We need a hand-wound trailer jack with a wheel, for people with light boat, utility and camping trailers. It bolts to the side of the tongue, lifts the coupler on and off the ball, carries the tongue when parked and lets one person roll the trailer about a paved yard. Plan on 100,000 a year. It should lift and hold 400 kg and stay put when the hand leaves the handle. Give it at least 225 mm of travel, with the wheel reaching the ground for tongue centres 400 to 520 mm up. Full travel should take no more than 100 turns and 100 N at the handle. Rolling and steering only has to work up to 150 kg on the tongue. The wheel should be at least 135 mm across and 35 mm wide.

Tongues are steel box, 3 in (76 mm) or 4 in (102 mm) high, and the jack must fit either side. It's clamped by M10 bolts running above and below the tongue. We buy the bolts, the backing bars and a hand grip on an M8 bolt, and pack them loose, so leave those out. Battery boxes and winches often sit on top, flush with the tongue's side, so neither the jack nor the user's hand may pass over it. For towing we want 200 mm of ground clearance, nothing longer than 700 mm along the tongue, and everything locked. If something has to be released first, one hand and 50 N should do it. Keep the jack under 7 kg. It lives outdoors in rain and road spray, and owners will grease it now and then.

We're a trailer hardware firm with casting, machining, moulding, presswork, forging, tube work, welding, powder coating and plating in house or close by, plus the usual suppliers of bearings, springs, sintered parts and fasteners.

## Design

**What the tongue puts on the jack**

400 kg is 3,920 N. I design to 4,450 N, the 1,000 lb class, which leaves 13% in hand.

The wheel must trail behind its steering axis to follow a push, so the ground's force is offset from the leg. I choose 52 mm of trail, with the leg's axis 75 mm out from the tongue's side. Three cases follow:

- The leg bends under 4,450 × 52 = 231 Nm.
- With the wheel trailing outward, the force acts 127 mm from the tongue: 565 Nm on the mounting.
- With the wheel trailing along the tongue, the same 231 Nm tries to turn the jack on its mounting.

**Getting the wheel out of the way for towing**

A jack fixed upright would have to draw its wheel to within 200 mm of the centre of a 400 mm high tongue, then reach 520 mm. That is 320 mm of travel, or 101 turns of the screw chosen below, at every hitching.

Instead the jack swings a quarter turn and lies along the tongue. The stroke can then be 254 mm. Upright, the tread stands 334 to 588 mm below the swivel, which covers 400 to 520 mm with about 60 mm spare at each end.

**Keeping the hand outside the tongue**

A crank on top of the screw needs no gears, but it turns in a horizontal circle. Even at 100 N it needs about 84 mm of radius, and the tongue's side is only 75 mm from the axis. Moving the leg outward would raise the 565 Nm.

So the crank leaves the side of the tube, and two equal mitre gears turn the drive through 90 degrees. The 12 mm crank rod sweeps beside the tongue, 124 mm clear of its face, at 143 mm radius.

**A screw that holds by itself**

The screw is 5/8-8 Acme in C45, with 3.175 mm lead: 254 / 3.175 = 80 turns. Its lead angle is 4.05 degrees. Greased at a friction of 0.1, the thread's friction angle is about 5.9 degrees, so the load stays. A two-start thread would halve the turns, but its 8 degrees would let the load run down without a brake.

With friction 0.15 the screw needs 4,450 × 7.14 mm × 0.228 = 7.3 Nm, or 51 N at the crank. Fully extended, the tubes overlap by 98 mm including the nut's flange. The 231 Nm then presses them together with 2.4 kN at each end, which adds about 16% in drag. With 15% lost in gears and bushes, I estimate 70 N.

The screw's collar pushes up on a 51101 thrust bearing under a 6 mm plate. The plate passes through two slots in the outer tube and is welded there. As a simple beam it sees 2,225 N × 18.3 mm over 134 mm³, about 300 MPa against a yield of 355. The weld helps.

**Two tubes and a rolled key**

The outer tube is 50.8 mm and the leg 46 mm, both with 2 mm walls. The nut must not turn. A key pin would need a slot as long as the stroke, open to water. Instead a rib rolled into the outer tube runs in a groove rolled into the leg. Both come from the strip rolls with the wall at full thickness, and 0.6 mm of play suits raw tube.

**The swivel and its lock**

A raised 4 mm plate carries a welded 65 mm hub. A 5 mm bracket, welded to the outer tube, turns on the hub behind a heavy snap ring. At 565 Nm the ring holds about 4,450 × 109 / 87 = 5.6 kN. Its gap is turned to the side, away from the pull.

A 9.5 mm pin drops into one of four holes, 39 mm each way from the axis. Four holes let the jack swing either way, so it fits either side. The pin carries 231 Nm / 55 mm = 4.2 kN, or 59 MPa in shear. Its spring gives 21 N at rest and 38 N after the 10 mm pull.

**Fork and wheel**

The fork is 6 mm S355, turning between greased washers on a plug welded into the leg. A ball race would steer more easily, but at 150 kg washers should do.

Held by friction alone, the stowed fork could turn up and in until the wheel leans over the tongue. So a 6 mm catch stands on edge at the outer tube's end, on the tongue's side. Over the last 34 mm of winding in it sits in a notch in the fork's crown, which lines up only with the wheel trailing outward. A 10 g jolt puts about 140 N on the catch, some 60 MPa at its root. Winding down frees the fork about 25 mm before the wheel meets the ground under the lowest tongue.

The wheel is 154 mm by 42 mm. A 12 mm solid rim in one shot would cool slowly and sink. I mould a glass-filled PP wheel with a 4 mm band, then a PP tread around the band, so no layer is much over 4 mm. The wheel turns on a 16 mm steel sleeve clamped between the cheeks, so tightening the axle doesn't pinch it.

**Making 100,000 a year**

- Plate, bracket, fork, thrust plate and fork catch are press work: one thickness each, rounded wherever they bend. The catch's tip is coined to a wedge.
- Tubes are punched as strip, rolled and seam-welded. The crank's windows are then shaved in line.
- The screw is headed and thread-rolled; the plug is cold-formed. Neither needs an undercut.
- Gears, bushes and nut are pressed and sintered, with their main shapes along the pressing axis.
- Crank and lock pin are bent from rod; the crank's eye is flattened, trimmed and drilled.
- The hub is turned from thick tube.
- Wheel, tread and cap are moulded with draft and no slides.

Outside steel gets about 10 microns of zinc after welding, except the snap ring and bushes, which are blackened. The lock spring and caster washer are stainless.

Bearing, snap ring, spring pins, shim, standard washers, bolts and locknut are bought.

**Order of assembly**

1. Weld hub to plate, bracket, thrust plate and fork catch to outer tube, and plug to leg; plate them.
2. Run the nut onto the greased screw, fit the stop pin, stake the nut into the leg and add the bearing.
3. Slide the leg in from below, on the rib.
4. Set the bushes from inside, then fit shim and screw gear. Drive the gear's pin through a hole in the tube; a second hole opposite lets it be driven out again.
5. Hold the crank gear in mesh, push the crank through and pin it from the tube's open top. Grease, then press in the cap.
6. Fit the lock pin with its spring, seat the bracket on the hub and snap on the ring.
7. Bolt on the fork with its notch over the catch, then the wheel.

**Check against the brief**

- **Lift and hold 400 kg:** to be tested. At 4,450 N I estimate about 270 MPa at the fork's crown, where the notch takes 9.5 of the 51.5 mm beside the pivot hole (220 MPa without it), but a local peak at yield at the bracket's heel with the wheel trailing outward. Before release I must work out whether that leaves a lasting bend; if it does, the bracket needs thicker sheet.
- **Stays put:** met by the lead angle when greased.
- **Travel and reach:** met, 254 mm and 334 to 588 mm.
- **Turns:** met, 80.
- **Handle force:** met by calculation when greased, about 70 N. A dry thread takes it over 100 N, so owners must be able to grease it. With the cap off and the leg wound out, the thin tube of a grease spray reaches the screw through the 6 mm gap beside the thrust plate.
- **Nothing over the tongue:** met with the leg wound in. The catch holds the fork trailing outward, which keeps the wheel 50 mm out from the tongue's side.
- **Ground clearance:** met. A crank left pointing down reaches 155 mm below the swivel, leaving 238 mm under the lowest tongue.
- **Length:** missed as long as the crank can turn freely. With the leg wound in it's 627 mm, but a crank pointing past the tube's end makes up to 755 mm.
- **Locked, released with 50 N:** partly missed. The pin locks the swivel and needs 38 N at the end of the pull. The catch locks the fork and lets go as the leg is wound down, after more than ten turns. But only friction holds the crank. Before release it needs a clip that holds it folded back toward the wheel, swings clear for winding and lets go below 50 N. The clip's pivot, its spring and its seat on the tube have to be worked out; it adds cost and must fit in the 0.7 kg still free. The model still lacks it.
- **Tongues and sides:** met. The bolt rows leave 77 and 103 mm between M10 bolts. On a 3 in tongue the feet seat only on small areas, and their pressure on its wall at 565 Nm has yet to be calculated.
- **Wheel size:** met, 154 by 42 mm.
- **Rolling at 150 kg:** to be tested. I expect a steering push of about a tenth of the tongue load.
- **Mass:** met, 6.3 kg.
- **Weather:** to be tested. There are no seals; the cap, overlapping tubes, grease and a drain do the work.

Two more faults stay open. The tread is near PP's yield at 4,450 N and will take a flat if parked long at that load. It must be made wider or of a stronger plastic, unless the buyer, whom I have yet to ask, accepts a lower load for long parking. The user must also turn the fork outward, to within about 5 degrees, before winding in the last 34 mm, or the catch lands on the crown and stops the crank. The catch or notch needs a wider lead-in, and the load on the catch when someone forces the crank needs a sum.

design.py (build123d, millimetres) builds the pieces and their assembly, and ends with product, the parts list, where each made piece names the folder of its shop programs. Its other words: bodies: what moves as one, the first standing still; joins: how the copies of a body hold; joints: a tree, each at 0 in the pose drawn; after: joints that move first; holds_by: the pair that keeps a setting, or hand, or load; stops: copies that meet at the end of a range; couples: gears, screws, belts and cables; springs: their two ends; order: each copy with the way it comes from, and how far; show: about six seconds of the product at work; stands: false if it is held, hung or bolted down; mounted: what a wall, door or bench holds; part_of: the larger machine; carries: the load of its use; yearly: how many are made in a year; spec: the ratings, loads, sizes and flows of such a product; turn: leaves its place by turning.

FILE: design.py
"""Side-wind swivel trailer jack, 4.45 kN, lying on its mounting plate in the stowed position."""
from math import acos, cos, pi, radians, sin, sqrt, tan

from build123d import *


RATING, STROKE = 4450, 254  # newtons and mm
LEG_OUT, CRANK_ANGLE, CASTER_ANGLE, WHEEL_ANGLE = 20, 198, -90, 53
AXIS_Z, LEAD_IN = 75, 1

# Mounting plate
SHEET, PLATE_RISE, PLATE_SLOPE, PLATE_BEND_R = 4, 12, 55, 6
PLATE_X, PLATE_NEAR, PLATE_FAR, PLATE_CORNER_R = 86, -64, 82, 10
PLATE_TOP = SHEET + PLATE_RISE
FEET = [[(PLATE_X, -26), (62, -39), (58, PLATE_NEAR)], [(PLATE_X, 14), (61, 17), (54, PLATE_FAR)]]
FOOT_R = 12
BOLT_HOLE, BOLT_X, BOLT_YS = 11, 74, (-50, 37, 63)  # M10 bolts round a tongue 3 or 4 in high
BOLT_SPOTS = [(side * BOLT_X, y) for side in (1, -1) for y in BOLT_YS]
LOCK_AT, LOCK_HOLE, CATCH_HOLE = 39, 10, 10.6
LOCK_SPOTS = [(i * LOCK_AT, j * LOCK_AT) for j in (-1, 1) for i in (-1, 1)]

# Swivel bracket
TAB_WALL_X, PLAIN_WALL_X, BRACKET_Y, BRACKET_T, BRACKET_R = -60, 55, 55, 5, 5
FLOOR_TOP = PLATE_TOP + BRACKET_T
SHOULDER_Z, HORN_Y, HORN_Z, CORNER_R = 30, 26, 57, 2.5
TAB_TOP, TAB_END, TAB_R = 70, -26, 12

# Hub and snap ring, DIN 471 heavy type for a 65 shaft
HUB_D, HUB_BORE, HUB_LIP = 65, 54, 4.5
HUB_FLANGE_D, HUB_FLANGE, HUB_HOLE = 70, 4, 65.4
GROOVE_D, GROOVE_W, GROOVE_Z = 62, 4.15, SHEET + BRACKET_T + 0.3
HUB_H = GROOVE_Z + GROOVE_W + HUB_LIP
RING_T, RING_W, RING_LUG = 4, 8.2, 9.3
RING_TURN = -65  # the gap lies to the side, where the upright jack doesn't pry

# Lock pin
LOCK_D, LOCK_R, LOCK_LEAN, LOCK_PULL = 9.5, 12, 44, 10
LOCK_TIP_Z, LOCK_KNEE, LOCK_H, LOCK_GRIP = 8, 68, 97, 30
COTTER_D, COTTER_L, LOCK_WASHER_T = 3, 18, 2
COTTER_AT = FLOOR_TOP + COTTER_D / 2 - LOCK_TIP_Z
SPRING_D, SPRING_WIRE = 16, 1.6
SPRING_Z = FLOOR_TOP + COTTER_D + LOCK_WASHER_T
SPRING_L = TAB_TOP - BRACKET_T - SPRING_Z
GUIDE_D, GUIDE_WALL, GUIDE_L = 12, 1, SPRING_L - LOCK_PULL  # guides the spring and ends the pull

# Outer tube; places along the jack count from the swivel's axis
TUBE_D, TUBE_WALL, TUBE_L, TUBE_X = 50.8, 2, 424, -290
TUBE_BORE = TUBE_D - 2 * TUBE_WALL
CRANK_X, THRUST_X, OIL_X, OIL_HOLE = -266, -238, -244, 5.5  # the gear's pin is driven out through a second hole
THRUST_T, THRUST_W, THRUST_D, SLOT_ARC, WINDOW_PLAY = 6, 34.4, 54, 96, 0.2
SLOT_W, THRUST_HOLE = THRUST_T + WINDOW_PLAY, 12.1
KEY_FLOOR, KEY_W, KEY_FLANK, KEY_PLAY = 20, 4.5, 60, 0.6  # a rib rolled into the far side keys the leg

# Cap
CAP_D, CAP_T, CAP_TAB_W, CAP_TAB, CAP_TAB_ANGLE = 52, 2.5, 8, 2, 135  # the tab prises it off for greasing
CAP_SKIRT, CAP_WALL, CAP_PLAY, CAP_GAP = 11, 1.4, 0.3, 22  # the gap clears the tube's rib
CAP_RIBS, CAP_RIB_D, CAP_GRIP, CAP_LEAD = 4, 2, 0.2, 4  # ribs on the springy skirt grip the bore

# Crank and bushes
SHAFT_D, CRANK_RADIUS, CRANK_RISE, CRANK_R = 12, 143, 55, 18
EYE_L, EYE_HOLE = 24, 8.5  # takes a knob's M8 bolt
EYE_T, EYE_W, EYE_BLEND = 4.8, 23.5, 14.4  # as wide as the flattened rod spreads
BUSH_W, BUSH_R, BUSH_BORE, BUSH_IN, BUSH_OUT = 18, 3, 12.2, 20.6, 26.5
BUSH_FLANGE_L, BUSH_FLANGE_W, BUSH_FLANGE_T, BUSH_FLANGE_R = 24, 12, 2, 1

# Mitre gears with 20 degree stub teeth on a backing web, packed with grease
MODULE, TEETH, FACE, BACKLASH = 3, 10, 7.5, 0.35
GEAR_D, LAND, FRONT, GEAR_HUB, GEAR_BORE = 29, 0.3, 10.5, 20, 12.2
WEB_AT, WEB_DRAFT, HEEL = 16, 20, 17.6
PITCH_R, ADDENDUM, PRESSURE = MODULE * TEETH / 2, 0.8 * MODULE, radians(20)
CONE = PITCH_R * sqrt(2)
SHIM_T, END_PLAY, CRANK_PLAY = 1, 0.3, 0.2
PIN_D, CROSS_PIN_L, STOP_PIN_D, STOP_PIN_L = 4, 20, 5, 26
CRANK_GEAR_BACK, CRANK_PIN_AT = BUSH_IN - 0.1, BUSH_IN - CRANK_PLAY - PIN_D / 2
CRANK_PINS = CRANK_PIN_AT, -CRANK_PIN_AT  # each bears on a bush; the first lies in a slot across the gear's hub
PIN_SLOT_W, PIN_SLOT_AT = PIN_D + 0.1, CRANK_PIN_AT - CRANK_PLAY
SCREW_GEAR_BACK, SCREW_PIN_AT = THRUST_X - CRANK_X - SHIM_T - END_PLAY, OIL_X - CRANK_X

# Lead screw 5/8-8 Acme, thrust bearing 51101 and lift nut, all greased
SCREW_D, LEAD, STEM_D, STEM_L, COLLAR_D, COLLAR_T = 5 / 8 * IN, IN / 8, SHAFT_D - 0.1, 33, 24, 5
SCREW_BLANK, THREAD_AT = SCREW_D - 0.65 * LEAD, COLLAR_T + LEAD  # the blank is 0.5 under the pitch diameter
BEARING_D, BEARING_H = 26, 9
NUT_H, NUT_FLANGE, NUT_RECESS_D, NUT_RECESS, NUT_PLAY = 30, 6, 18, 5, 0.2
STAKE_D, STAKE_DEPTH, STAKE_AT, STAKE_HOLE_DEPTH = 8, 1.2, 12, 3
COLLAR_X = THRUST_X + THRUST_T + BEARING_H
STOP_AT = COLLAR_T + STROKE + NUT_H + STOP_PIN_D / 2
SCREW_L = STOP_AT + 2 * STOP_PIN_D

# Leg
LEG_D, LEG_L = 46, 360
LEG_BORE = LEG_D - 2 * TUBE_WALL
LEG_X = COLLAR_X + COLLAR_T + LEG_OUT + NUT_FLANGE
KEYWAY_FLOOR = KEY_FLOOR - TUBE_WALL - KEY_PLAY  # a groove rolled from end to end
KEYWAY_W = KEY_W + 2 * (TUBE_WALL + KEY_PLAY) * tan(radians(KEY_FLANK / 2))
DRAIN_D, DRAIN_AT = 5, LEG_L - 8
PLUG_D, PLUG_FLANGE, CASTER_WASHER_T = 52, 4, 2
SPIGOT_D, SPIGOT_AF = LEG_BORE - 2 * NUT_PLAY, 30  # square, to clear the groove
PLUG_DEPTH, PIVOT_D, PIVOT_HOLE, PIVOT_WASHER_T, RETAINER_T, BOLT_D = 6, 20, 20.5, 3, 5, 12
PLUG_X = LEG_X + LEG_L + PLUG_FLANGE

# Fork, turning between greased washers, and wheel
FORK_T, FORK_R, FORK_GAP, FORK_HALF, FORK_NECK = 6, 7.5, 52, 36, 25
FORK_X = PLUG_X + CASTER_WASHER_T
PIVOT_L = CASTER_WASHER_T + FORK_T + PIVOT_WASHER_T + 0.4
TRAIL, AXLE_DROP, NOSE_R, KNEE, CHEEK_R, AXLE_HOLE = 52, 103, 15, (14, 87), 20, 12.5
NOTCH_AT, NOTCH_W, NOTCH_R = 26.5, 7.5, 1.5  # in the crown, for the fork catch
CATCH_T, CATCH_IN, CATCH_OUT, CATCH_FOOT, CATCH_REACH, CATCH_CORNER, CATCH_LEAD = 6, 27.5, 38, 30, 54, 4, 2
SLEEVE_D, SLEEVE_WALL, AXLE_WASHER_T = 16, 1.8, 2.5  # the locknut is tightened on the sleeve with 30 Nm
WHEEL_D, WHEEL_W, RIM_BORE, WHEEL_HUB_D, WHEEL_HUB_W, WHEEL_BORE = 154, 42, 130, 38, 50, 16.4
WEB_T, RIB_T, RIB_W, RIBS, RIB_R, WHEEL_R, DRAFT = 4, 3.6, 34, 6, 0.6, 1.2, 0.6
HUB_WALL = 3  # the hub is cored from both sides behind the cheeks
BAND_BORE, BAND_D, BAND_W = 137, 145, 35  # the solid rim is moulded in two shots, the tread all round this band

UP = (Align.CENTER, Align.CENTER, Align.MIN)
DOWN = (Align.CENTER, Align.CENTER, Align.MAX)


def plate_form(under):
    """All that lies below the plate's top face, or below a face so far under it."""
    with BuildPart() as form:
        with Locations((0, 0, PLATE_TOP - under)):
            Box(2 * PLATE_X + 20, 2 * PLATE_FAR + 20, 40, align=DOWN)
        for side in (1, -1):
            for foot in FEET:
                a, knee, b = (Vector(side * x, y) for x, y in foot)
                with BuildSketch(Plane.XY.offset(SHEET - under)) as floor:
                    corners = [knee, knee + (a - knee).normalized() * 200, knee + (b - knee).normalized() * 200]
                    Polygon(*corners[::1 if side * knee.Y > 0 else -1], align=None)
                    fillet(floor.vertices().sort_by_distance(knee)[0], FOOT_R)
                    if under:
                        offset(amount=under * tan(radians(PLATE_SLOPE / 2)), kind=Kind.INTERSECTION)
                extrude(amount=PLATE_RISE + 1, taper=PLATE_SLOPE - 90, mode=Mode.SUBTRACT)
        ramps = form.faces().filter_by(lambda f: 0.1 < f.normal_at().Z < 0.99).edges().group_by(Axis.Z)
        fillet(ramps[0], PLATE_BEND_R + under)
        fillet(ramps[-1], PLATE_BEND_R + SHEET - under)
    return form.part


def make_mounting_plate():
    top, bottom = plate_form(0), plate_form(SHEET)
    with BuildPart() as plate:
        with BuildSketch():
            with Locations((0, (PLATE_NEAR + PLATE_FAR) / 2)):
                RectangleRounded(2 * PLATE_X, PLATE_FAR - PLATE_NEAR, PLATE_CORNER_R)
        extrude(amount=2 * PLATE_TOP, both=True)
        add(top, mode=Mode.INTERSECT)
        add(bottom, mode=Mode.SUBTRACT)
        Hole(HUB_HOLE / 2)
        with Locations(BOLT_SPOTS):
            Hole(BOLT_HOLE / 2)
        with Locations(LOCK_SPOTS):
            Hole(CATCH_HOLE / 2)
    return plate.part


def make_hub():
    with BuildPart() as hub:
        Cylinder(HUB_FLANGE_D / 2, HUB_FLANGE, align=DOWN)
        Cylinder(HUB_D / 2, HUB_H, align=UP)
        chamfer(hub.edges().sort_by(Axis.Z)[-1], LEAD_IN)
        Hole(HUB_BORE / 2)
        with BuildSketch(Plane.XZ):
            with Locations((GROOVE_D / 2, GROOVE_Z)):
                Rectangle(HUB_D - GROOVE_D, GROOVE_W, align=Align.MIN)
        revolve(mode=Mode.SUBTRACT)
    return hub.part


def make_snap_ring():
    with BuildPart() as ring:
        with BuildSketch():
            Circle(GROOVE_D / 2 + RING_W)
            with PolarLocations((GROOVE_D + RING_LUG) / 2, 2, 77, 52):  # lugs
                Rectangle(RING_LUG, RING_LUG)
                Circle(1.5, mode=Mode.SUBTRACT)
            Circle(GROOVE_D / 2, mode=Mode.SUBTRACT)
            Rectangle(8, GROOVE_D, align=(Align.CENTER, Align.MIN), mode=Mode.SUBTRACT)
        extrude(amount=RING_T)
    return ring.part


def make_bracket():
    mid = BRACKET_T / 2
    left, right, floor, tab = TAB_WALL_X + mid, PLAIN_WALL_X - mid, FLOOR_TOP - mid, TAB_TOP - mid
    with BuildPart() as bracket:
        with BuildSketch(Plane.XZ):
            with BuildLine():
                FilletPolyline((TAB_END, tab), (left, tab), (left, floor), (right, floor), (right, HORN_Z), radius=BRACKET_R + mid)
            trace(line_width=BRACKET_T)
        extrude(amount=BRACKET_Y, both=True)
        with BuildSketch(Plane.YZ) as shoulder:
            Polygon((BRACKET_Y, SHOULDER_Z), (BRACKET_Y, TAB_TOP), (-HORN_Y, TAB_TOP), (-HORN_Y, HORN_Z), (HORN_Y, HORN_Z), align=None)
            fillet(shoulder.vertices().group_by(Axis.Y)[1], CORNER_R)
        extrude(amount=-TAB_WALL_X, both=True, mode=Mode.SUBTRACT)
        with BuildSketch(Plane.YZ):
            add(shoulder.sketch_local.mirror(Plane.YZ))
        extrude(amount=PLAIN_WALL_X, dir=(1, 0, 0), mode=Mode.SUBTRACT)
        with BuildSketch(Plane.YZ):
            with Locations((0, AXIS_Z)):
                Circle(TUBE_D / 2)
        extrude(amount=-TAB_WALL_X, both=True, mode=Mode.SUBTRACT)
        outer, inner = bracket.edges().filter_by(Axis.Z).group_by(Axis.Z)[-1].group_by(Axis.X)[-1].sort_by(Axis.Y)
        fillet(outer, TAB_R)
        fillet(inner, CORNER_R)
        Hole(HUB_HOLE / 2, FLOOR_TOP)
        with Locations(LOCK_SPOTS[:2]):
            Hole(LOCK_HOLE / 2)
    return bracket.part


def make_lock_pin():
    back = (LOCK_H - LOCK_KNEE) * tan(radians(LOCK_LEAN))
    with BuildPart() as pin:
        with BuildLine(Plane.XZ):
            FilletPolyline((0, 0), (0, LOCK_KNEE), (-back, LOCK_H), (LOCK_GRIP, LOCK_H), radius=LOCK_R)
        with BuildSketch():
            Circle(LOCK_D / 2)
        sweep()
        chamfer(pin.faces().filter_by(GeomType.PLANE).edges(), LEAD_IN)
        with Locations(Plane.XZ.shift_origin((0, 0, COTTER_AT))):
            Hole(COTTER_D / 2)
    return pin.part


def tube_outline(d, floor, width, inset=0):
    """A tube's outside with its groove toward +x, or a line so far inside it."""
    with BuildSketch() as outline:
        Circle(d / 2)
        with Locations((floor, 0)):
            Trapezoid(width + d / tan(radians(KEY_FLANK)), d / 2, KEY_FLANK, rotation=90, align=(Align.CENTER, Align.MAX), mode=Mode.SUBTRACT)
        fillet(outline.vertices().group_by(Axis.X)[-2], TUBE_WALL)
        fillet(outline.vertices().group_by(Axis.X)[-1], 2 * TUBE_WALL)
        if inset:
            offset(amount=-inset)
    return outline.sketch


def outer_outline(inset=0):
    return tube_outline(TUBE_D, KEY_FLOOR, KEY_W, inset)


def leg_outline(inset=0):
    return tube_outline(LEG_D, KEYWAY_FLOOR, KEYWAY_W, inset)


def make_outer_tube():
    with BuildPart() as tube:
        extrude(outer_outline() - outer_outline(TUBE_WALL), TUBE_L)
        with BuildSketch(Plane.XZ):
            with Locations((0, CRANK_X - TUBE_X)):
                RectangleRounded(BUSH_W + WINDOW_PLAY, BUSH_W + WINDOW_PLAY, BUSH_R)
            with Locations((0, OIL_X - TUBE_X)):
                Circle(OIL_HOLE / 2)
        extrude(amount=TUBE_D, both=True, mode=Mode.SUBTRACT)
        with BuildSketch(Plane.XY.offset(THRUST_X - TUBE_X)):
            with PolarLocations(0, 2):
                Triangle(b=TUBE_D, c=TUBE_D, A=SLOT_ARC, align=(Align.CENTER, Align.MAX))
        extrude(amount=SLOT_W, mode=Mode.SUBTRACT)
    return tube.part


def make_thrust_plate():
    with BuildPart() as plate:
        with BuildSketch() as outline:
            Circle(THRUST_D / 2)
            Rectangle(THRUST_W, 2 * THRUST_D, mode=Mode.INTERSECT)
            fillet(outline.vertices(), THRUST_T / 2)
        extrude(amount=THRUST_T)
        Hole(THRUST_HOLE / 2)
    return plate.part


def make_cap():
    skirt, floor = TUBE_BORE / 2 - CAP_PLAY, CAP_WALL - CAP_T
    with BuildPart() as cap:
        with BuildSketch(Plane.XZ) as section:
            Polygon((0, -CAP_T), (CAP_D / 2, -CAP_T), (CAP_D / 2, 0), (skirt, 0), (skirt - 0.15, CAP_SKIRT),
                    (skirt - CAP_WALL + 0.15, CAP_SKIRT), (skirt - CAP_WALL, floor), (0, floor), align=None)
            fillet(section.vertices().sort_by_distance((CAP_D / 2, -CAP_T, 0))[0], CAP_WALL)
            fillet(section.vertices().sort_by_distance((skirt - CAP_WALL, floor, 0))[0], CAP_WALL / 2)
        revolve()
        with BuildSketch():
            with Locations((skirt, 0)):
                Rectangle(CAP_SKIRT, CAP_GAP)
        extrude(amount=CAP_SKIRT, taper=-1, mode=Mode.SUBTRACT)
        with PolarLocations(TUBE_BORE / 2 + CAP_GRIP - CAP_RIB_D / 2, CAP_RIBS, 180 / CAP_RIBS):
            Cylinder(CAP_RIB_D / 2, CAP_SKIRT - CAP_LEAD, align=UP)
            with Locations((0, 0, CAP_SKIRT - CAP_LEAD)):
                Cone(CAP_RIB_D / 2, CAP_RIB_D / 8, CAP_LEAD - 1, align=UP)
        with BuildSketch(Plane.XY.offset(-CAP_T)):
            with PolarLocations(CAP_D / 2, 1, CAP_TAB_ANGLE):
                RectangleRounded(2 * CAP_TAB, CAP_TAB_W, CAP_WALL)
        extrude(amount=CAP_T)
    return cap.part


def make_bush():
    with BuildPart() as bush:
        with BuildSketch(Plane.XY.offset(BUSH_IN)):
            RectangleRounded(BUSH_FLANGE_L, BUSH_FLANGE_W, BUSH_FLANGE_R)
        extrude(amount=BUSH_FLANGE_T)
        with BuildSketch(Plane.XY.offset(BUSH_IN)):
            RectangleRounded(BUSH_W, BUSH_W, BUSH_R)
        extrude(amount=BUSH_OUT - BUSH_IN)
        Hole(BUSH_BORE / 2)
    return bush.part


def make_crank():
    flat = CRANK_RADIUS + EYE_W / 2 - EYE_L
    with BuildPart() as crank:
        with BuildLine(Plane.XZ):
            FilletPolyline((0, -BUSH_OUT), (0, CRANK_RISE), (flat - EYE_BLEND, CRANK_RISE), radius=CRANK_R)
        with BuildSketch(Plane.XY.offset(-BUSH_OUT)):
            Circle(SHAFT_D / 2)
        sweep()
        chamfer(crank.faces().sort_by(Axis.Z)[0].edges(), LEAD_IN)
        with BuildSketch(Plane.YZ.shift_origin((0, 0, CRANK_RISE)).offset(flat - EYE_BLEND)):
            with BuildLine():
                for quarter in range(4):
                    CenterArc((0, 0), SHAFT_D / 2, 45 + 90 * quarter, 90)
            make_face()
        with BuildSketch(Plane.YZ.shift_origin((0, 0, CRANK_RISE)).offset(flat)):
            Rectangle(EYE_W, EYE_T)
        loft()
        with Locations((CRANK_RADIUS, 0, CRANK_RISE)):
            Box(CRANK_RADIUS - flat, EYE_W, EYE_T, align=(Align.MAX, Align.CENTER, Align.CENTER))
            Cylinder(EYE_W / 2, EYE_T)
            Hole(EYE_HOLE / 2)
        with Locations(*(Plane.YZ.shift_origin((0, 0, z)) for z in CRANK_PINS)):
            Hole(PIN_D / 2)
    return crank.part


def mitre_gear(back):
    """The cones meet at the origin; a tooth lies along x."""
    base, toe = CONE * cos(PRESSURE), 1 - FACE / CONE
    tip, rim = ADDENDUM / sqrt(2), GEAR_D / 2
    crown = (rim - LAND) * (PITCH_R - tip) / (PITCH_R + tip)

    def flank(r, side):
        roll = acos(min(base / r, 1))
        half = (pi * MODULE + 2 * BACKLASH) / 4 / CONE + tan(roll) - roll - tan(PRESSURE) + PRESSURE
        return r * cos(half) - CONE, side * r * sin(half)

    with BuildPart() as gap:
        for share in (0.5, 1.2):
            with BuildSketch(Plane((PITCH_R * share, 0, PITCH_R * share), (1, 0, -1), (1, 0, 1))) as section:
                with BuildLine():
                    for side in (1, -1):
                        ThreePointArc(*(flank(r, side) for r in (base, CONE + MODULE / 4, CONE + 1.2 * MODULE)))
                    Polyline(flank(base, 1), flank(CONE - MODULE, 0.85), flank(CONE - MODULE, -0.85), flank(base, -1))
                    Line(flank(CONE + 1.2 * MODULE, 1), flank(CONE + 1.2 * MODULE, -1))
                make_face()
                fillet(section.vertices().group_by(Axis.X)[0], 0.3 * MODULE)
                scale(by=share, about=(0, 0, 0))
        loft(ruled=True)
    with BuildPart() as gear:
        with BuildSketch(Plane.XZ):
            Polygon((0, FRONT), (2 * toe * PITCH_R - FRONT, FRONT), (toe * (PITCH_R + tip), toe * (PITCH_R - tip)),
                    (rim - LAND, crown), (rim, crown), (rim, HEEL), (0, HEEL), align=None)
        revolve()
        with PolarLocations(0, TEETH, 180 / TEETH):
            add(gap.part, mode=Mode.SUBTRACT)
        with BuildSketch(Plane.XZ):
            Polygon((0, WEB_AT - rim * tan(radians(WEB_DRAFT))), (rim, WEB_AT), (rim, HEEL), (GEAR_HUB / 2, HEEL),
                    (GEAR_HUB / 2, back), (0, back), align=None)
        revolve()
        Hole(GEAR_BORE / 2)
    return gear.part


def make_crank_gear():
    with BuildPart() as gear:
        add(mitre_gear(CRANK_GEAR_BACK))
        with BuildSketch(Plane.YZ):
            SlotCenterPoint((0, CRANK_GEAR_BACK), (0, PIN_SLOT_AT), PIN_SLOT_W)
        extrude(amount=GEAR_D, both=True, mode=Mode.SUBTRACT)
    return gear.part


def make_screw_gear():
    with BuildPart() as gear:
        add(mitre_gear(SCREW_GEAR_BACK))
        with Locations(Plane.YZ.shift_origin((0, 0, SCREW_PIN_AT))):
            Hole(PIN_D / 2)
    return gear.part


def make_lead_screw():
    with BuildPart() as screw:
        Cylinder(STEM_D / 2, STEM_L, align=DOWN)
        chamfer(screw.edges().sort_by(Axis.Z)[0], LEAD_IN)
        Cylinder(COLLAR_D / 2, COLLAR_T, align=UP)
        Cylinder(SCREW_BLANK / 2, SCREW_L, align=UP)
        with Locations((0, 0, THREAD_AT)):
            Cylinder(SCREW_D / 2, SCREW_L - THREAD_AT, align=UP)
        for z, d in ((OIL_X - COLLAR_X, PIN_D), (STOP_AT, STOP_PIN_D)):
            with Locations(Plane.XZ.shift_origin((0, 0, z))):
                Hole(d / 2)
    return screw.part

def make_lift_nut():
    with BuildPart() as nut:
        extrude(leg_outline(), -NUT_FLANGE)
        extrude(leg_outline(TUBE_WALL + NUT_PLAY), NUT_H - NUT_FLANGE)
        with Locations(-Plane.XY.offset(-NUT_FLANGE)):
            CounterBoreHole(SCREW_D / 2, NUT_RECESS_D / 2, NUT_RECESS)
        with Locations((0, 0, STAKE_AT)), PolarLocations(SPIGOT_D / 2, 2, 90):
            Cylinder(STAKE_D / 2, 2 * STAKE_HOLE_DEPTH, rotation=(0, 90, 0), mode=Mode.SUBTRACT)
    return nut.part


def make_inner_tube(staked=True):
    with BuildPart() as tube:
        extrude(leg_outline() - leg_outline(TUBE_WALL), LEG_L)
        with BuildSketch(Plane.XZ):
            with Locations((0, DRAIN_AT)):
                Circle(DRAIN_D / 2)
        extrude(amount=LEG_D, mode=Mode.SUBTRACT)
        if staked:
            with Locations((0, 0, STAKE_AT)):
                for d, mode in ((LEG_BORE, Mode.ADD), (LEG_D, Mode.SUBTRACT)):
                    with PolarLocations(d / 2, 2, 90):
                        Cylinder(STAKE_D / 2, 2 * STAKE_DEPTH, rotation=(0, 90, 0), mode=mode)
    return tube.part

def make_end_plug():
    with BuildPart() as plug:
        Cylinder(SPIGOT_D / 2, PLUG_FLANGE + PLUG_DEPTH, align=DOWN)
        chamfer(plug.edges().sort_by(Axis.Z)[0], LEAD_IN)
        Box(SPIGOT_AF, SPIGOT_AF, PLUG_FLANGE + PLUG_DEPTH, align=DOWN, mode=Mode.INTERSECT)
        Cylinder(PLUG_D / 2, PLUG_FLANGE, align=DOWN)
        Cylinder(PIVOT_D / 2, PIVOT_L, align=UP)
        Hole(BOLT_D / 2)
    return plug.part


def nose_tangent(point, side):
    """Where a cheek's edge from this point meets the nose round the axle."""
    reach = Vector(point) - Vector(-TRAIL, AXLE_DROP)
    return Vector(-TRAIL, AXLE_DROP) + reach.normalized().rotate(Axis.Z, side * acos(NOSE_R / reach.length) * 180 / pi) * NOSE_R


def make_fork():
    cheek, end = (FORK_GAP + FORK_T) / 2, AXLE_DROP + NOSE_R
    front, rear = nose_tangent(KNEE, 1), nose_tangent((-FORK_HALF, FORK_NECK), -1)
    with BuildPart() as fork:
        with BuildSketch(Plane.YZ):
            with BuildLine():
                FilletPolyline((-cheek, end + 1), (-cheek, FORK_T / 2), (cheek, FORK_T / 2), (cheek, end + 1), radius=FORK_R + FORK_T / 2)
            trace(line_width=FORK_T)
        extrude(amount=2 * TRAIL, both=True)
        with BuildSketch(Plane.XZ) as side:
            with BuildLine():
                Polyline(rear, (-FORK_HALF, FORK_NECK), (-FORK_HALF, 0), (FORK_HALF, 0), (FORK_HALF, FORK_NECK), KNEE, front)
                ThreePointArc(front, (-TRAIL, end), rear)
            make_face()
            fillet(side.vertices().filter_by_position(Axis.Y, FORK_NECK, KNEE[1]), CHEEK_R)
        extrude(amount=FORK_GAP, both=True, mode=Mode.INTERSECT)
        Hole(PIVOT_HOLE / 2)
        with BuildSketch():
            with Locations((FORK_HALF, 0)):
                RectangleRounded(2 * (FORK_HALF - NOTCH_AT), NOTCH_W, NOTCH_R)
        extrude(amount=2 * FORK_T, both=True, mode=Mode.SUBTRACT)
        with Locations(Plane.XZ.shift_origin((-TRAIL, 0, AXLE_DROP))):
            Hole(AXLE_HOLE / 2)
    return fork.part


def make_fork_catch():
    """Stands on edge on the outer tube; z counts from the tube's end."""
    foot = TUBE_D / 2
    with BuildPart() as catch:
        with BuildSketch(Plane.YZ):
            Polygon((-foot, -CATCH_FOOT), (-foot, 0), (-CATCH_IN, 2), (-CATCH_IN, CATCH_REACH),
                    (CATCH_CORNER - CATCH_OUT, CATCH_REACH), (-CATCH_OUT, CATCH_REACH - CATCH_CORNER),
                    (-CATCH_OUT, CATCH_CORNER - CATCH_FOOT), (CATCH_CORNER - CATCH_OUT, -CATCH_FOOT), align=None)
        extrude(amount=CATCH_T / 2, both=True)
        chamfer(catch.faces().sort_by(Axis.Z)[-1].edges().filter_by(Axis.Y), CATCH_LEAD)
    return catch.part


def make_wheel():
    lean, band, hub, web = tan(radians(DRAFT)), BAND_W / 2, WHEEL_HUB_W / 2, WEB_T / 2
    with BuildPart() as wheel:
        with BuildSketch(Plane.XZ) as section:
            Polygon((WHEEL_BORE / 2, 0), (BAND_D / 2, 0), (BAND_D / 2 - band * lean, band), (BAND_BORE / 2 + band * lean, band),
                    (BAND_BORE / 2, web), (WHEEL_HUB_D / 2 + hub * lean, web), (WHEEL_HUB_D / 2, hub),
                    (WHEEL_BORE / 2 + hub * lean, hub), align=None)
            fillet(section.vertices().filter_by(lambda v: v.Y > 1 and v.X > WHEEL_BORE), WHEEL_R)
        revolve()
        with BuildSketch():
            with PolarLocations((BAND_BORE + WHEEL_HUB_D) / 4, RIBS, 180 / RIBS):
                Rectangle((BAND_BORE - WHEEL_HUB_D) / 2 + RIB_T, RIB_T)
        extrude(amount=RIB_W / 2, taper=DRAFT)
        fillet(wheel.edges(Select.NEW), RIB_R)
        with BuildSketch(Plane.XY.offset(hub)) as pockets:
            Circle(WHEEL_HUB_D / 2 - HUB_WALL)
            Circle(WHEEL_BORE / 2 + HUB_WALL, mode=Mode.SUBTRACT)
            with PolarLocations(WHEEL_HUB_D / 4, RIBS, 180 / RIBS):
                Rectangle(WHEEL_HUB_D / 2, HUB_WALL, mode=Mode.SUBTRACT)
            fillet(pockets.vertices(), WHEEL_R)
        extrude(amount=-hub, taper=DRAFT, mode=Mode.SUBTRACT)
        mirror(about=Plane.XY)
    return wheel.part


def make_tread():
    lean, rim, wheel = tan(radians(DRAFT)), WHEEL_W / 2, make_wheel()
    with BuildPart() as tread:
        with BuildSketch(Plane.XZ) as section:
            Polygon((RIM_BORE / 2, 0), (WHEEL_D / 2, 0), (WHEEL_D / 2 - rim * lean, rim), (RIM_BORE / 2 + rim * lean, rim), align=None)
            fillet(section.vertices().group_by(Axis.Y)[-1], WHEEL_R)
        revolve()
        mirror(about=Plane.XY)
        add(wheel, mode=Mode.SUBTRACT)
    return tread.part


def ring(bore, d, height):
    with BuildPart() as part:
        Cylinder(d / 2, height, align=UP)
        Hole(bore / 2)
    return part.part


def make_caster_washer():
    return ring(PIVOT_HOLE, PLUG_D, CASTER_WASHER_T)


def make_axle_sleeve():
    return ring(SLEEVE_D - 2 * SLEEVE_WALL, SLEEVE_D, FORK_GAP)


def make_spring_guide():
    return ring(GUIDE_D - 2 * GUIDE_WALL, GUIDE_D, GUIDE_L)


def make_lock_spring():
    return ring(SPRING_D - 2 * SPRING_WIRE, SPRING_D, SPRING_L)


def spring_pin(d, length):
    with BuildPart() as pin:
        Cylinder(d / 2, length)
        chamfer(pin.edges().filter_by(GeomType.CIRCLE), 0.4)
    return pin.part


def hexagon(height):
    with BuildPart() as head:
        Cylinder(10.4, height, align=UP)
        chamfer(head.edges().filter_by(GeomType.CIRCLE), 1.2)
        with BuildSketch():
            RegularPolygon(9, 6, major_radius=False)
        extrude(amount=height, mode=Mode.INTERSECT)
    return head.part


def bolt(length):
    with BuildPart() as part:
        Cylinder(BOLT_D / 2, length, align=DOWN)
        chamfer(part.edges().sort_by(Axis.Z)[0], 0.6)
        add(hexagon(7.5))
    return part.part


def locknut():
    with BuildPart() as nut:
        add(hexagon(10.8))
        with Locations((0, 0, 10.8)):
            Cone(8.45, 7.2, 3.6, align=UP)
        Hole(BOLT_D / 2)
    return nut.part


def along(x):
    """A place on the jack's axis, with z toward the wheel and y up."""
    return Plane((x, 0, AXIS_Z), (0, 1, 0), (1, 0, 0)).location


LOCK = Pos(*LOCK_SPOTS[0])
GEARBOX = Pos(CRANK_X, 0, AXIS_Z)
CRANK = GEARBOX * Rot(0, 0, CRANK_ANGLE)
FORK = along(FORK_X) * Rot(0, 0, CASTER_ANGLE)
AXLE = FORK * Pos(-TRAIL, 0, AXLE_DROP) * Rot(-90, 0, -90)

if __name__ == "__main__":
    bush, cross_pin = make_bush(), spring_pin(PIN_D, CROSS_PIN_L)
    cheek = FORK_GAP / 2 + FORK_T
    assembly = Compound(children=[
        Location((0, 0, 0)) * make_mounting_plate(),  # Mounting plate-1
        Location((0, 0, PLATE_RISE)) * make_hub(),  # Hub-1
        Location((0, 0, PLATE_RISE + GROOVE_Z), (0, 0, RING_TURN)) * make_snap_ring(),  # Snap ring-1
        Location((0, 0, 0)) * make_bracket(),  # Bracket-1
        LOCK * Pos(0, 0, LOCK_TIP_Z) * make_lock_pin(),  # Lock pin-1
        LOCK * Pos(0, 0, LOCK_TIP_Z + COTTER_AT) * Rot(90, 0, 0) * spring_pin(COTTER_D, COTTER_L),  # Lock cross pin-1
        LOCK * Pos(0, 0, SPRING_Z - LOCK_WASHER_T) * ring(10.5, 20, LOCK_WASHER_T),  # Lock washer-1
        LOCK * Pos(0, 0, SPRING_Z) * make_lock_spring(),  # Lock spring-1
        LOCK * Pos(0, 0, SPRING_Z) * make_spring_guide(),  # Spring guide-1
        along(TUBE_X) * make_outer_tube(),  # Outer tube-1
        along(TUBE_X) * make_cap(),  # Cap-1
        along(THRUST_X) * make_thrust_plate(),  # Thrust plate-1
        along(TUBE_X + TUBE_L) * make_fork_catch(),  # Fork catch-1
        *[GEARBOX * Rot(turn, 0, 0) * bush for turn in (0, 180)],  # Bush
        CRANK * make_crank(),  # Crank-1
        CRANK * make_crank_gear(),  # Crank gear-1
        *[CRANK * Pos(0, 0, z) * Rot(0, 90, 0) * cross_pin for z in CRANK_PINS],  # Cross pin
        along(CRANK_X) * Rot(0, 0, 90) * make_screw_gear(),  # Screw gear-1
        along(OIL_X) * Rot(90, 0, 0) * cross_pin,  # Cross pin-3
        along(THRUST_X - SHIM_T) * ring(SHAFT_D + 0.1, 18, SHIM_T),  # Shim-1
        along(THRUST_X + THRUST_T) * ring(13, BEARING_D, 2.5),  # Bearing seat-1
        along(THRUST_X + THRUST_T + 2.5) * ring(SHAFT_D, BEARING_D, BEARING_H - 2.5),  # Bearing race-1
        along(COLLAR_X) * make_lead_screw(),  # Lead screw-1
        along(COLLAR_X + STOP_AT) * Rot(90, 0, 0) * spring_pin(STOP_PIN_D, STOP_PIN_L),  # Stop pin-1
        along(LEG_X) * make_lift_nut(),  # Lift nut-1
        along(LEG_X) * make_inner_tube(),  # Inner tube-1
        along(PLUG_X) * make_end_plug(),  # End plug-1
        along(PLUG_X) * make_caster_washer(),  # Caster washer-1
        along(FORK_X + FORK_T) * ring(21, 37, PIVOT_WASHER_T),  # Pivot washer-1
        along(PLUG_X + PIVOT_L) * ring(13, 35, RETAINER_T),  # Retaining washer-1
        along(PLUG_X + PIVOT_L + RETAINER_T) * bolt(20),  # Caster bolt-1
        FORK * make_fork(),  # Fork-1
        AXLE * Rot(0, 0, WHEEL_ANGLE) * make_wheel(),  # Wheel-1
        AXLE * Rot(0, 0, WHEEL_ANGLE) * make_tread(),  # Tread-1
        AXLE * Pos(0, 0, -FORK_GAP / 2) * make_axle_sleeve(),  # Axle sleeve-1
        AXLE * Pos(0, 0, -cheek) * Rot(180, 0, 0) * bolt(85),  # Axle bolt-1
        AXLE * Pos(0, 0, cheek) * ring(13.5, 27, AXLE_WASHER_T),  # Axle washer-1
        AXLE * Pos(0, 0, cheek + AXLE_WASHER_T) * locknut(),  # Axle nut-1
    ])


def made(name, material, finish="zinc steel", **more):
    return {name: {"folder": name.lower().replace(" ", "_"), "material": material, "finish": finish, **more}}


def thread(male, d, pitch, start, end):
    return [{"male": male, "d": d, "pitch": pitch, "from": [0, 0, start], "to": [0, 0, end]}]


def put(copies, way, travel):
    return {"put": copies.split(", "), "from": list(way), "travel": travel}


S235, S355, C10C = "mild steel S235", "structural steel S355", "cold-heading steel C10C"
X, Y, Z = Vector(1, 0, 0), Vector(0, 1, 0), Vector(0, 0, 1)
AXLE_WAY = Plane(AXLE).z_dir
LIFT = [-LEG_OUT, STROKE - LEG_OUT]
TO_GROUND = 44 * 360  # degrees at the crank; the fork leaves its catch on the way

product = {
    "name": "Side-wind swivel trailer jack",
    "yearly": 100000,
    "pieces": {
        **made("Mounting plate", S355),  # this and the other S355 stampings are of the cold-forming grade S355MC
        **made("Hub", S355),
        **made("Bracket", S355),
        **made("Lock pin", S355),
        **made("Lock spring", "stainless steel 304", "stainless steel"),
        **made("Spring guide", S235),
        **made("Outer tube", S355),
        **made("Cap", "PP", "black plastic", flexible=True),
        **made("Thrust plate", S355),
        **made("Fork catch", S355),
        **made("Bush", "sintered steel", "blackened steel"),
        **made("Crank", S355),
        **made("Crank gear", "sintered steel", "blackened steel"),
        **made("Screw gear", "sintered steel", "blackened steel"),
        **made("Lead screw", "steel C45", "blackened steel", threads=thread(True, SCREW_D, LEAD, THREAD_AT, SCREW_L)),
        **made("Lift nut", "sintered steel", "blackened steel", threads=thread(False, SCREW_D, LEAD, NUT_RECESS - NUT_FLANGE, NUT_H - NUT_FLANGE)),
        **made("Inner tube", S235, set=True),
        **made("End plug", C10C),
        **made("Caster washer", "stainless steel 304", "stainless steel"),
        **made("Fork", S355),
        **made("Wheel", "PP-GF30", "black plastic"),
        **made("Tread", "PP", "black plastic"),
        **made("Axle sleeve", S235),
        "Snap ring": {"bought": "circlip DIN 471 65x4", "material": "spring steel", "finish": "blackened steel"},
        "Lock cross pin": {"bought": "spring pin ISO 8752 3x18", "material": "spring steel", "finish": "zinc steel"},
        "Cross pin": {"bought": "spring pin ISO 8752 4x20", "material": "spring steel", "finish": "blackened steel"},
        "Stop pin": {"bought": "spring pin ISO 8752 5x26", "material": "spring steel", "finish": "blackened steel"},
        "Shim": {"bought": "shim washer DIN 988 12x18x1", "material": "spring steel", "finish": "steel"},
        "Bearing seat": {"bought": "thrust ball bearing 51101", "material": "bearing steel 100Cr6", "finish": "steel"},
        "Bearing race": {"bought": "thrust ball bearing 51101", "material": "bearing steel 100Cr6", "finish": "steel"},
        "Lock washer": {"bought": "ISO7089 M10"},
        "Pivot washer": {"bought": "ISO7089 M20"},
        "Retaining washer": {"bought": "hardened washer DIN 6340 M12", "material": "steel C45", "finish": "zinc steel"},
        "Axle washer": {"bought": "flat washer SAE 1/2 in", "material": S235, "finish": "zinc steel"},
        "Caster bolt": {"bought": "ISO4017 M12x20", "finish": "zinc steel"},
        "Axle bolt": {"bought": "ISO4017 M12x85", "finish": "zinc steel"},
        "Axle nut": {"bought": "ISO7040 M12", "finish": "zinc steel"},
    },
    "bodies": {
        "mount": ["Mounting plate-1", "Hub-1", "Snap ring-1"],
        "housing": ["Bracket-1", "Outer tube-1", "Thrust plate-1", "Fork catch-1", "Bush-1", "Bush-2", "Cap-1", "Bearing seat-1", "Lock spring-1"],
        "lock": ["Lock pin-1", "Lock cross pin-1", "Lock washer-1", "Spring guide-1"],
        "crank": ["Crank-1", "Crank gear-1", "Cross pin-1", "Cross pin-2"],
        "screw": ["Lead screw-1", "Screw gear-1", "Cross pin-3", "Shim-1", "Bearing race-1", "Stop pin-1"],
        "leg": ["Inner tube-1", "Lift nut-1", "End plug-1", "Caster washer-1", "Pivot washer-1", "Retaining washer-1", "Caster bolt-1"],
        "fork": ["Fork-1", "Axle sleeve-1", "Axle bolt-1", "Axle washer-1", "Axle nut-1"],
        "wheel": ["Wheel-1", "Tread-1"],
    },
    "joins": [
        ["Hub-1", "Mounting plate-1", "weld"],  # all welds are MIG, made before plating
        ["Bracket-1", "Outer tube-1", "weld"],
        ["Thrust plate-1", "Outer tube-1", "weld"],  # centred on a mandrel
        ["Fork catch-1", "Outer tube-1", "weld"],
        ["End plug-1", "Inner tube-1", "weld"],
        ["Inner tube-1", "Lift nut-1", "stake"],
        ["Tread-1", "Wheel-1", "overmould"],
        ["Snap ring-1", "Hub-1", "snap"],
        ["Cap-1", "Outer tube-1", "press"],
        ["Caster bolt-1", "End plug-1", "glue"],  # thread-locking compound
        ["Lock cross pin-1", "Lock pin-1", "press"],  # the slotted pins are 0.3 to 0.6 larger when free, and drawn solid as fitted
        ["Cross pin-1", "Crank-1", "press"],
        ["Cross pin-2", "Crank-1", "press"],
        ["Cross pin-3", "Lead screw-1", "press"],
        ["Cross pin-3", "Screw gear-1", "press"],
        ["Stop pin-1", "Lead screw-1", "press"],
    ],
    "joints": [
        {"name": "swivel", "type": "hinge", "on": "mount", "moves": "housing", "at": [0, 0, PLATE_TOP], "axis": Z,
         "after": {"lock.slide": LOCK_PULL}, "holds_by": ["Lock pin-1", "Mounting plate-1"]},
        {"name": "lock", "type": "turn-slide", "on": "housing", "moves": "lock", "at": [*LOCK_SPOTS[0], FLOOR_TOP], "axis": Z,
         "range": {"slide": [0, LOCK_PULL], "turn": [-180, 180]}},
        {"name": "crank", "type": "hinge", "on": "housing", "moves": "crank", "at": GEARBOX.position, "axis": Z,
         "range": [end * 360 / LEAD for end in LIFT]},
        {"name": "screw", "type": "hinge", "on": "housing", "moves": "screw", "at": [THRUST_X, 0, AXIS_Z], "axis": X},
        {"name": "lift", "type": "slide", "on": "housing", "moves": "leg", "at": [0, 0, AXIS_Z], "axis": X, "range": LIFT},
        {"name": "caster", "type": "hinge", "on": "leg", "moves": "fork", "at": FORK.position, "axis": X,
         "after": {"crank": TO_GROUND}, "holds_by": ["Fork catch-1", "Fork-1"]},
        {"name": "wheel", "type": "hinge", "on": "fork", "moves": "wheel", "at": AXLE.position, "axis": AXLE_WAY},
    ],
    "stops": [
        {"joint": "lift", "at": LIFT[0], "between": ["Lift nut-1", "Lead screw-1"]},
        {"joint": "lift", "at": LIFT[1], "between": ["Lift nut-1", "Stop pin-1"]},
        {"joint": "lock.slide", "at": 0, "between": ["Lock cross pin-1", "Bracket-1"]},
        {"joint": "lock.slide", "at": LOCK_PULL, "between": ["Spring guide-1", "Bracket-1"]},
    ],
    "couples": [
        {"follows": "screw", "drive": "crank", "ratio": -1, "between": ["Screw gear-1", "Crank gear-1"]},
        {"follows": "lift", "drive": "screw", "ratio": -LEAD / 360, "between": ["Lift nut-1", "Lead screw-1"]},
    ],
    "springs": [{"copy": "Lock spring-1", "from": ["lock", [*LOCK_SPOTS[0], SPRING_Z]], "to": ["housing", [*LOCK_SPOTS[0], SPRING_Z + SPRING_L]]}],
    "order": [
        {"put": ["Mounting plate-1"]},
        put("Hub-1", -Z, 30),
        {"group": "jack", "steps": [
            {"put": ["Inner tube-1"]},
            put("End plug-1", X, 20),
            {"group": "spindle", "steps": [
                {"put": ["Lead screw-1"]},
                put("Lift nut-1", X, SCREW_L),
                put("Stop pin-1", Z, 30),
                put("Bearing seat-1, Bearing race-1", -X, 40),
            ]},
            put("@spindle", -X, SCREW_L),
            {"group": "housing", "steps": [{"put": ["Outer tube-1"]}, put("Bracket-1", -Z, 40), put("Thrust plate-1", Z, 60), put("Fork catch-1", -Z, 40)]},
            put("@housing", -X, TUBE_L),
            {"put": ["Bush-1"], "path": [[0, 0, -9], [-45, 0, 0]]},
            {"put": ["Bush-2"], "path": [[0, 0, 9], [-45, 0, 0]]},
            put("Shim-1", -X, 60),
            put("Screw gear-1", -X, 60),
            put("Cross pin-3", Z, 45),
            put("Crank gear-1", -X, 50),
            put("Crank-1", Z, 60),
            put("Cross pin-1, Cross pin-2", Plane(CRANK).x_dir, 45),
            put("Cap-1", -X, 15),
            put("Lock washer-1", -Y, 30),
            {"group": "spring", "steps": [{"put": ["Spring guide-1"]}, put("Lock spring-1", Z, 40)]},
            put("@spring", -Y, 30),
            put("Lock pin-1", Z, 70),
            put("Lock cross pin-1", -Y, 30),
        ]},
        put("@jack", Z, 30),
        {"put": ["Snap ring-1"], "path": [[0, 0, 12], [0, 100, 0]]},
        put("Caster washer-1", X, 20),
        put("Fork-1", X, 20),
        put("Pivot washer-1", X, 130),
        put("Retaining washer-1", X, 130),
        put("Caster bolt-1", X, 130),
        {"group": "wheel", "steps": [{"put": ["Wheel-1"]}, put("Tread-1", AXLE_WAY, 60), put("Axle sleeve-1", AXLE_WAY, 60)]},
        put("@wheel", X, 110),
        put("Axle bolt-1", -AXLE_WAY, 90),
        put("Axle washer-1", AXLE_WAY, 30),
        put("Axle nut-1", AXLE_WAY, 30),
    ],
    "show": [
        {"move": {"lock.slide": LOCK_PULL}, "seconds": 0.4},
        {"move": {"swivel": 90}, "seconds": 1.2},
        {"move": {"lock.slide": 0}, "seconds": 0.3},
        {"move": {"crank": TO_GROUND}, "seconds": 4, "steady": True},
        {"move": {"caster": -60, "wheel": 360}, "seconds": 1},
    ],
    "carries": [{"on": ["Axle sleeve-1"], "newtons": RATING, "way": -X}],  # the wheel rolls, so the ground's force comes through its axle
    "stands": False,
    "mounted": ["Mounting plate-1"],
    "part_of": "trailer",
    "spec": {
        "grams": 6300,
        "work": [{"drive": "crank", "by": "arm", "out": "lift", "travel": STROKE, "newtons": RATING}],
        "loads": [{"on": "Tread-1", "newtons": RATING, "way": -X, "at": AXLE.position + X * WHEEL_D / 2}],
    },
}
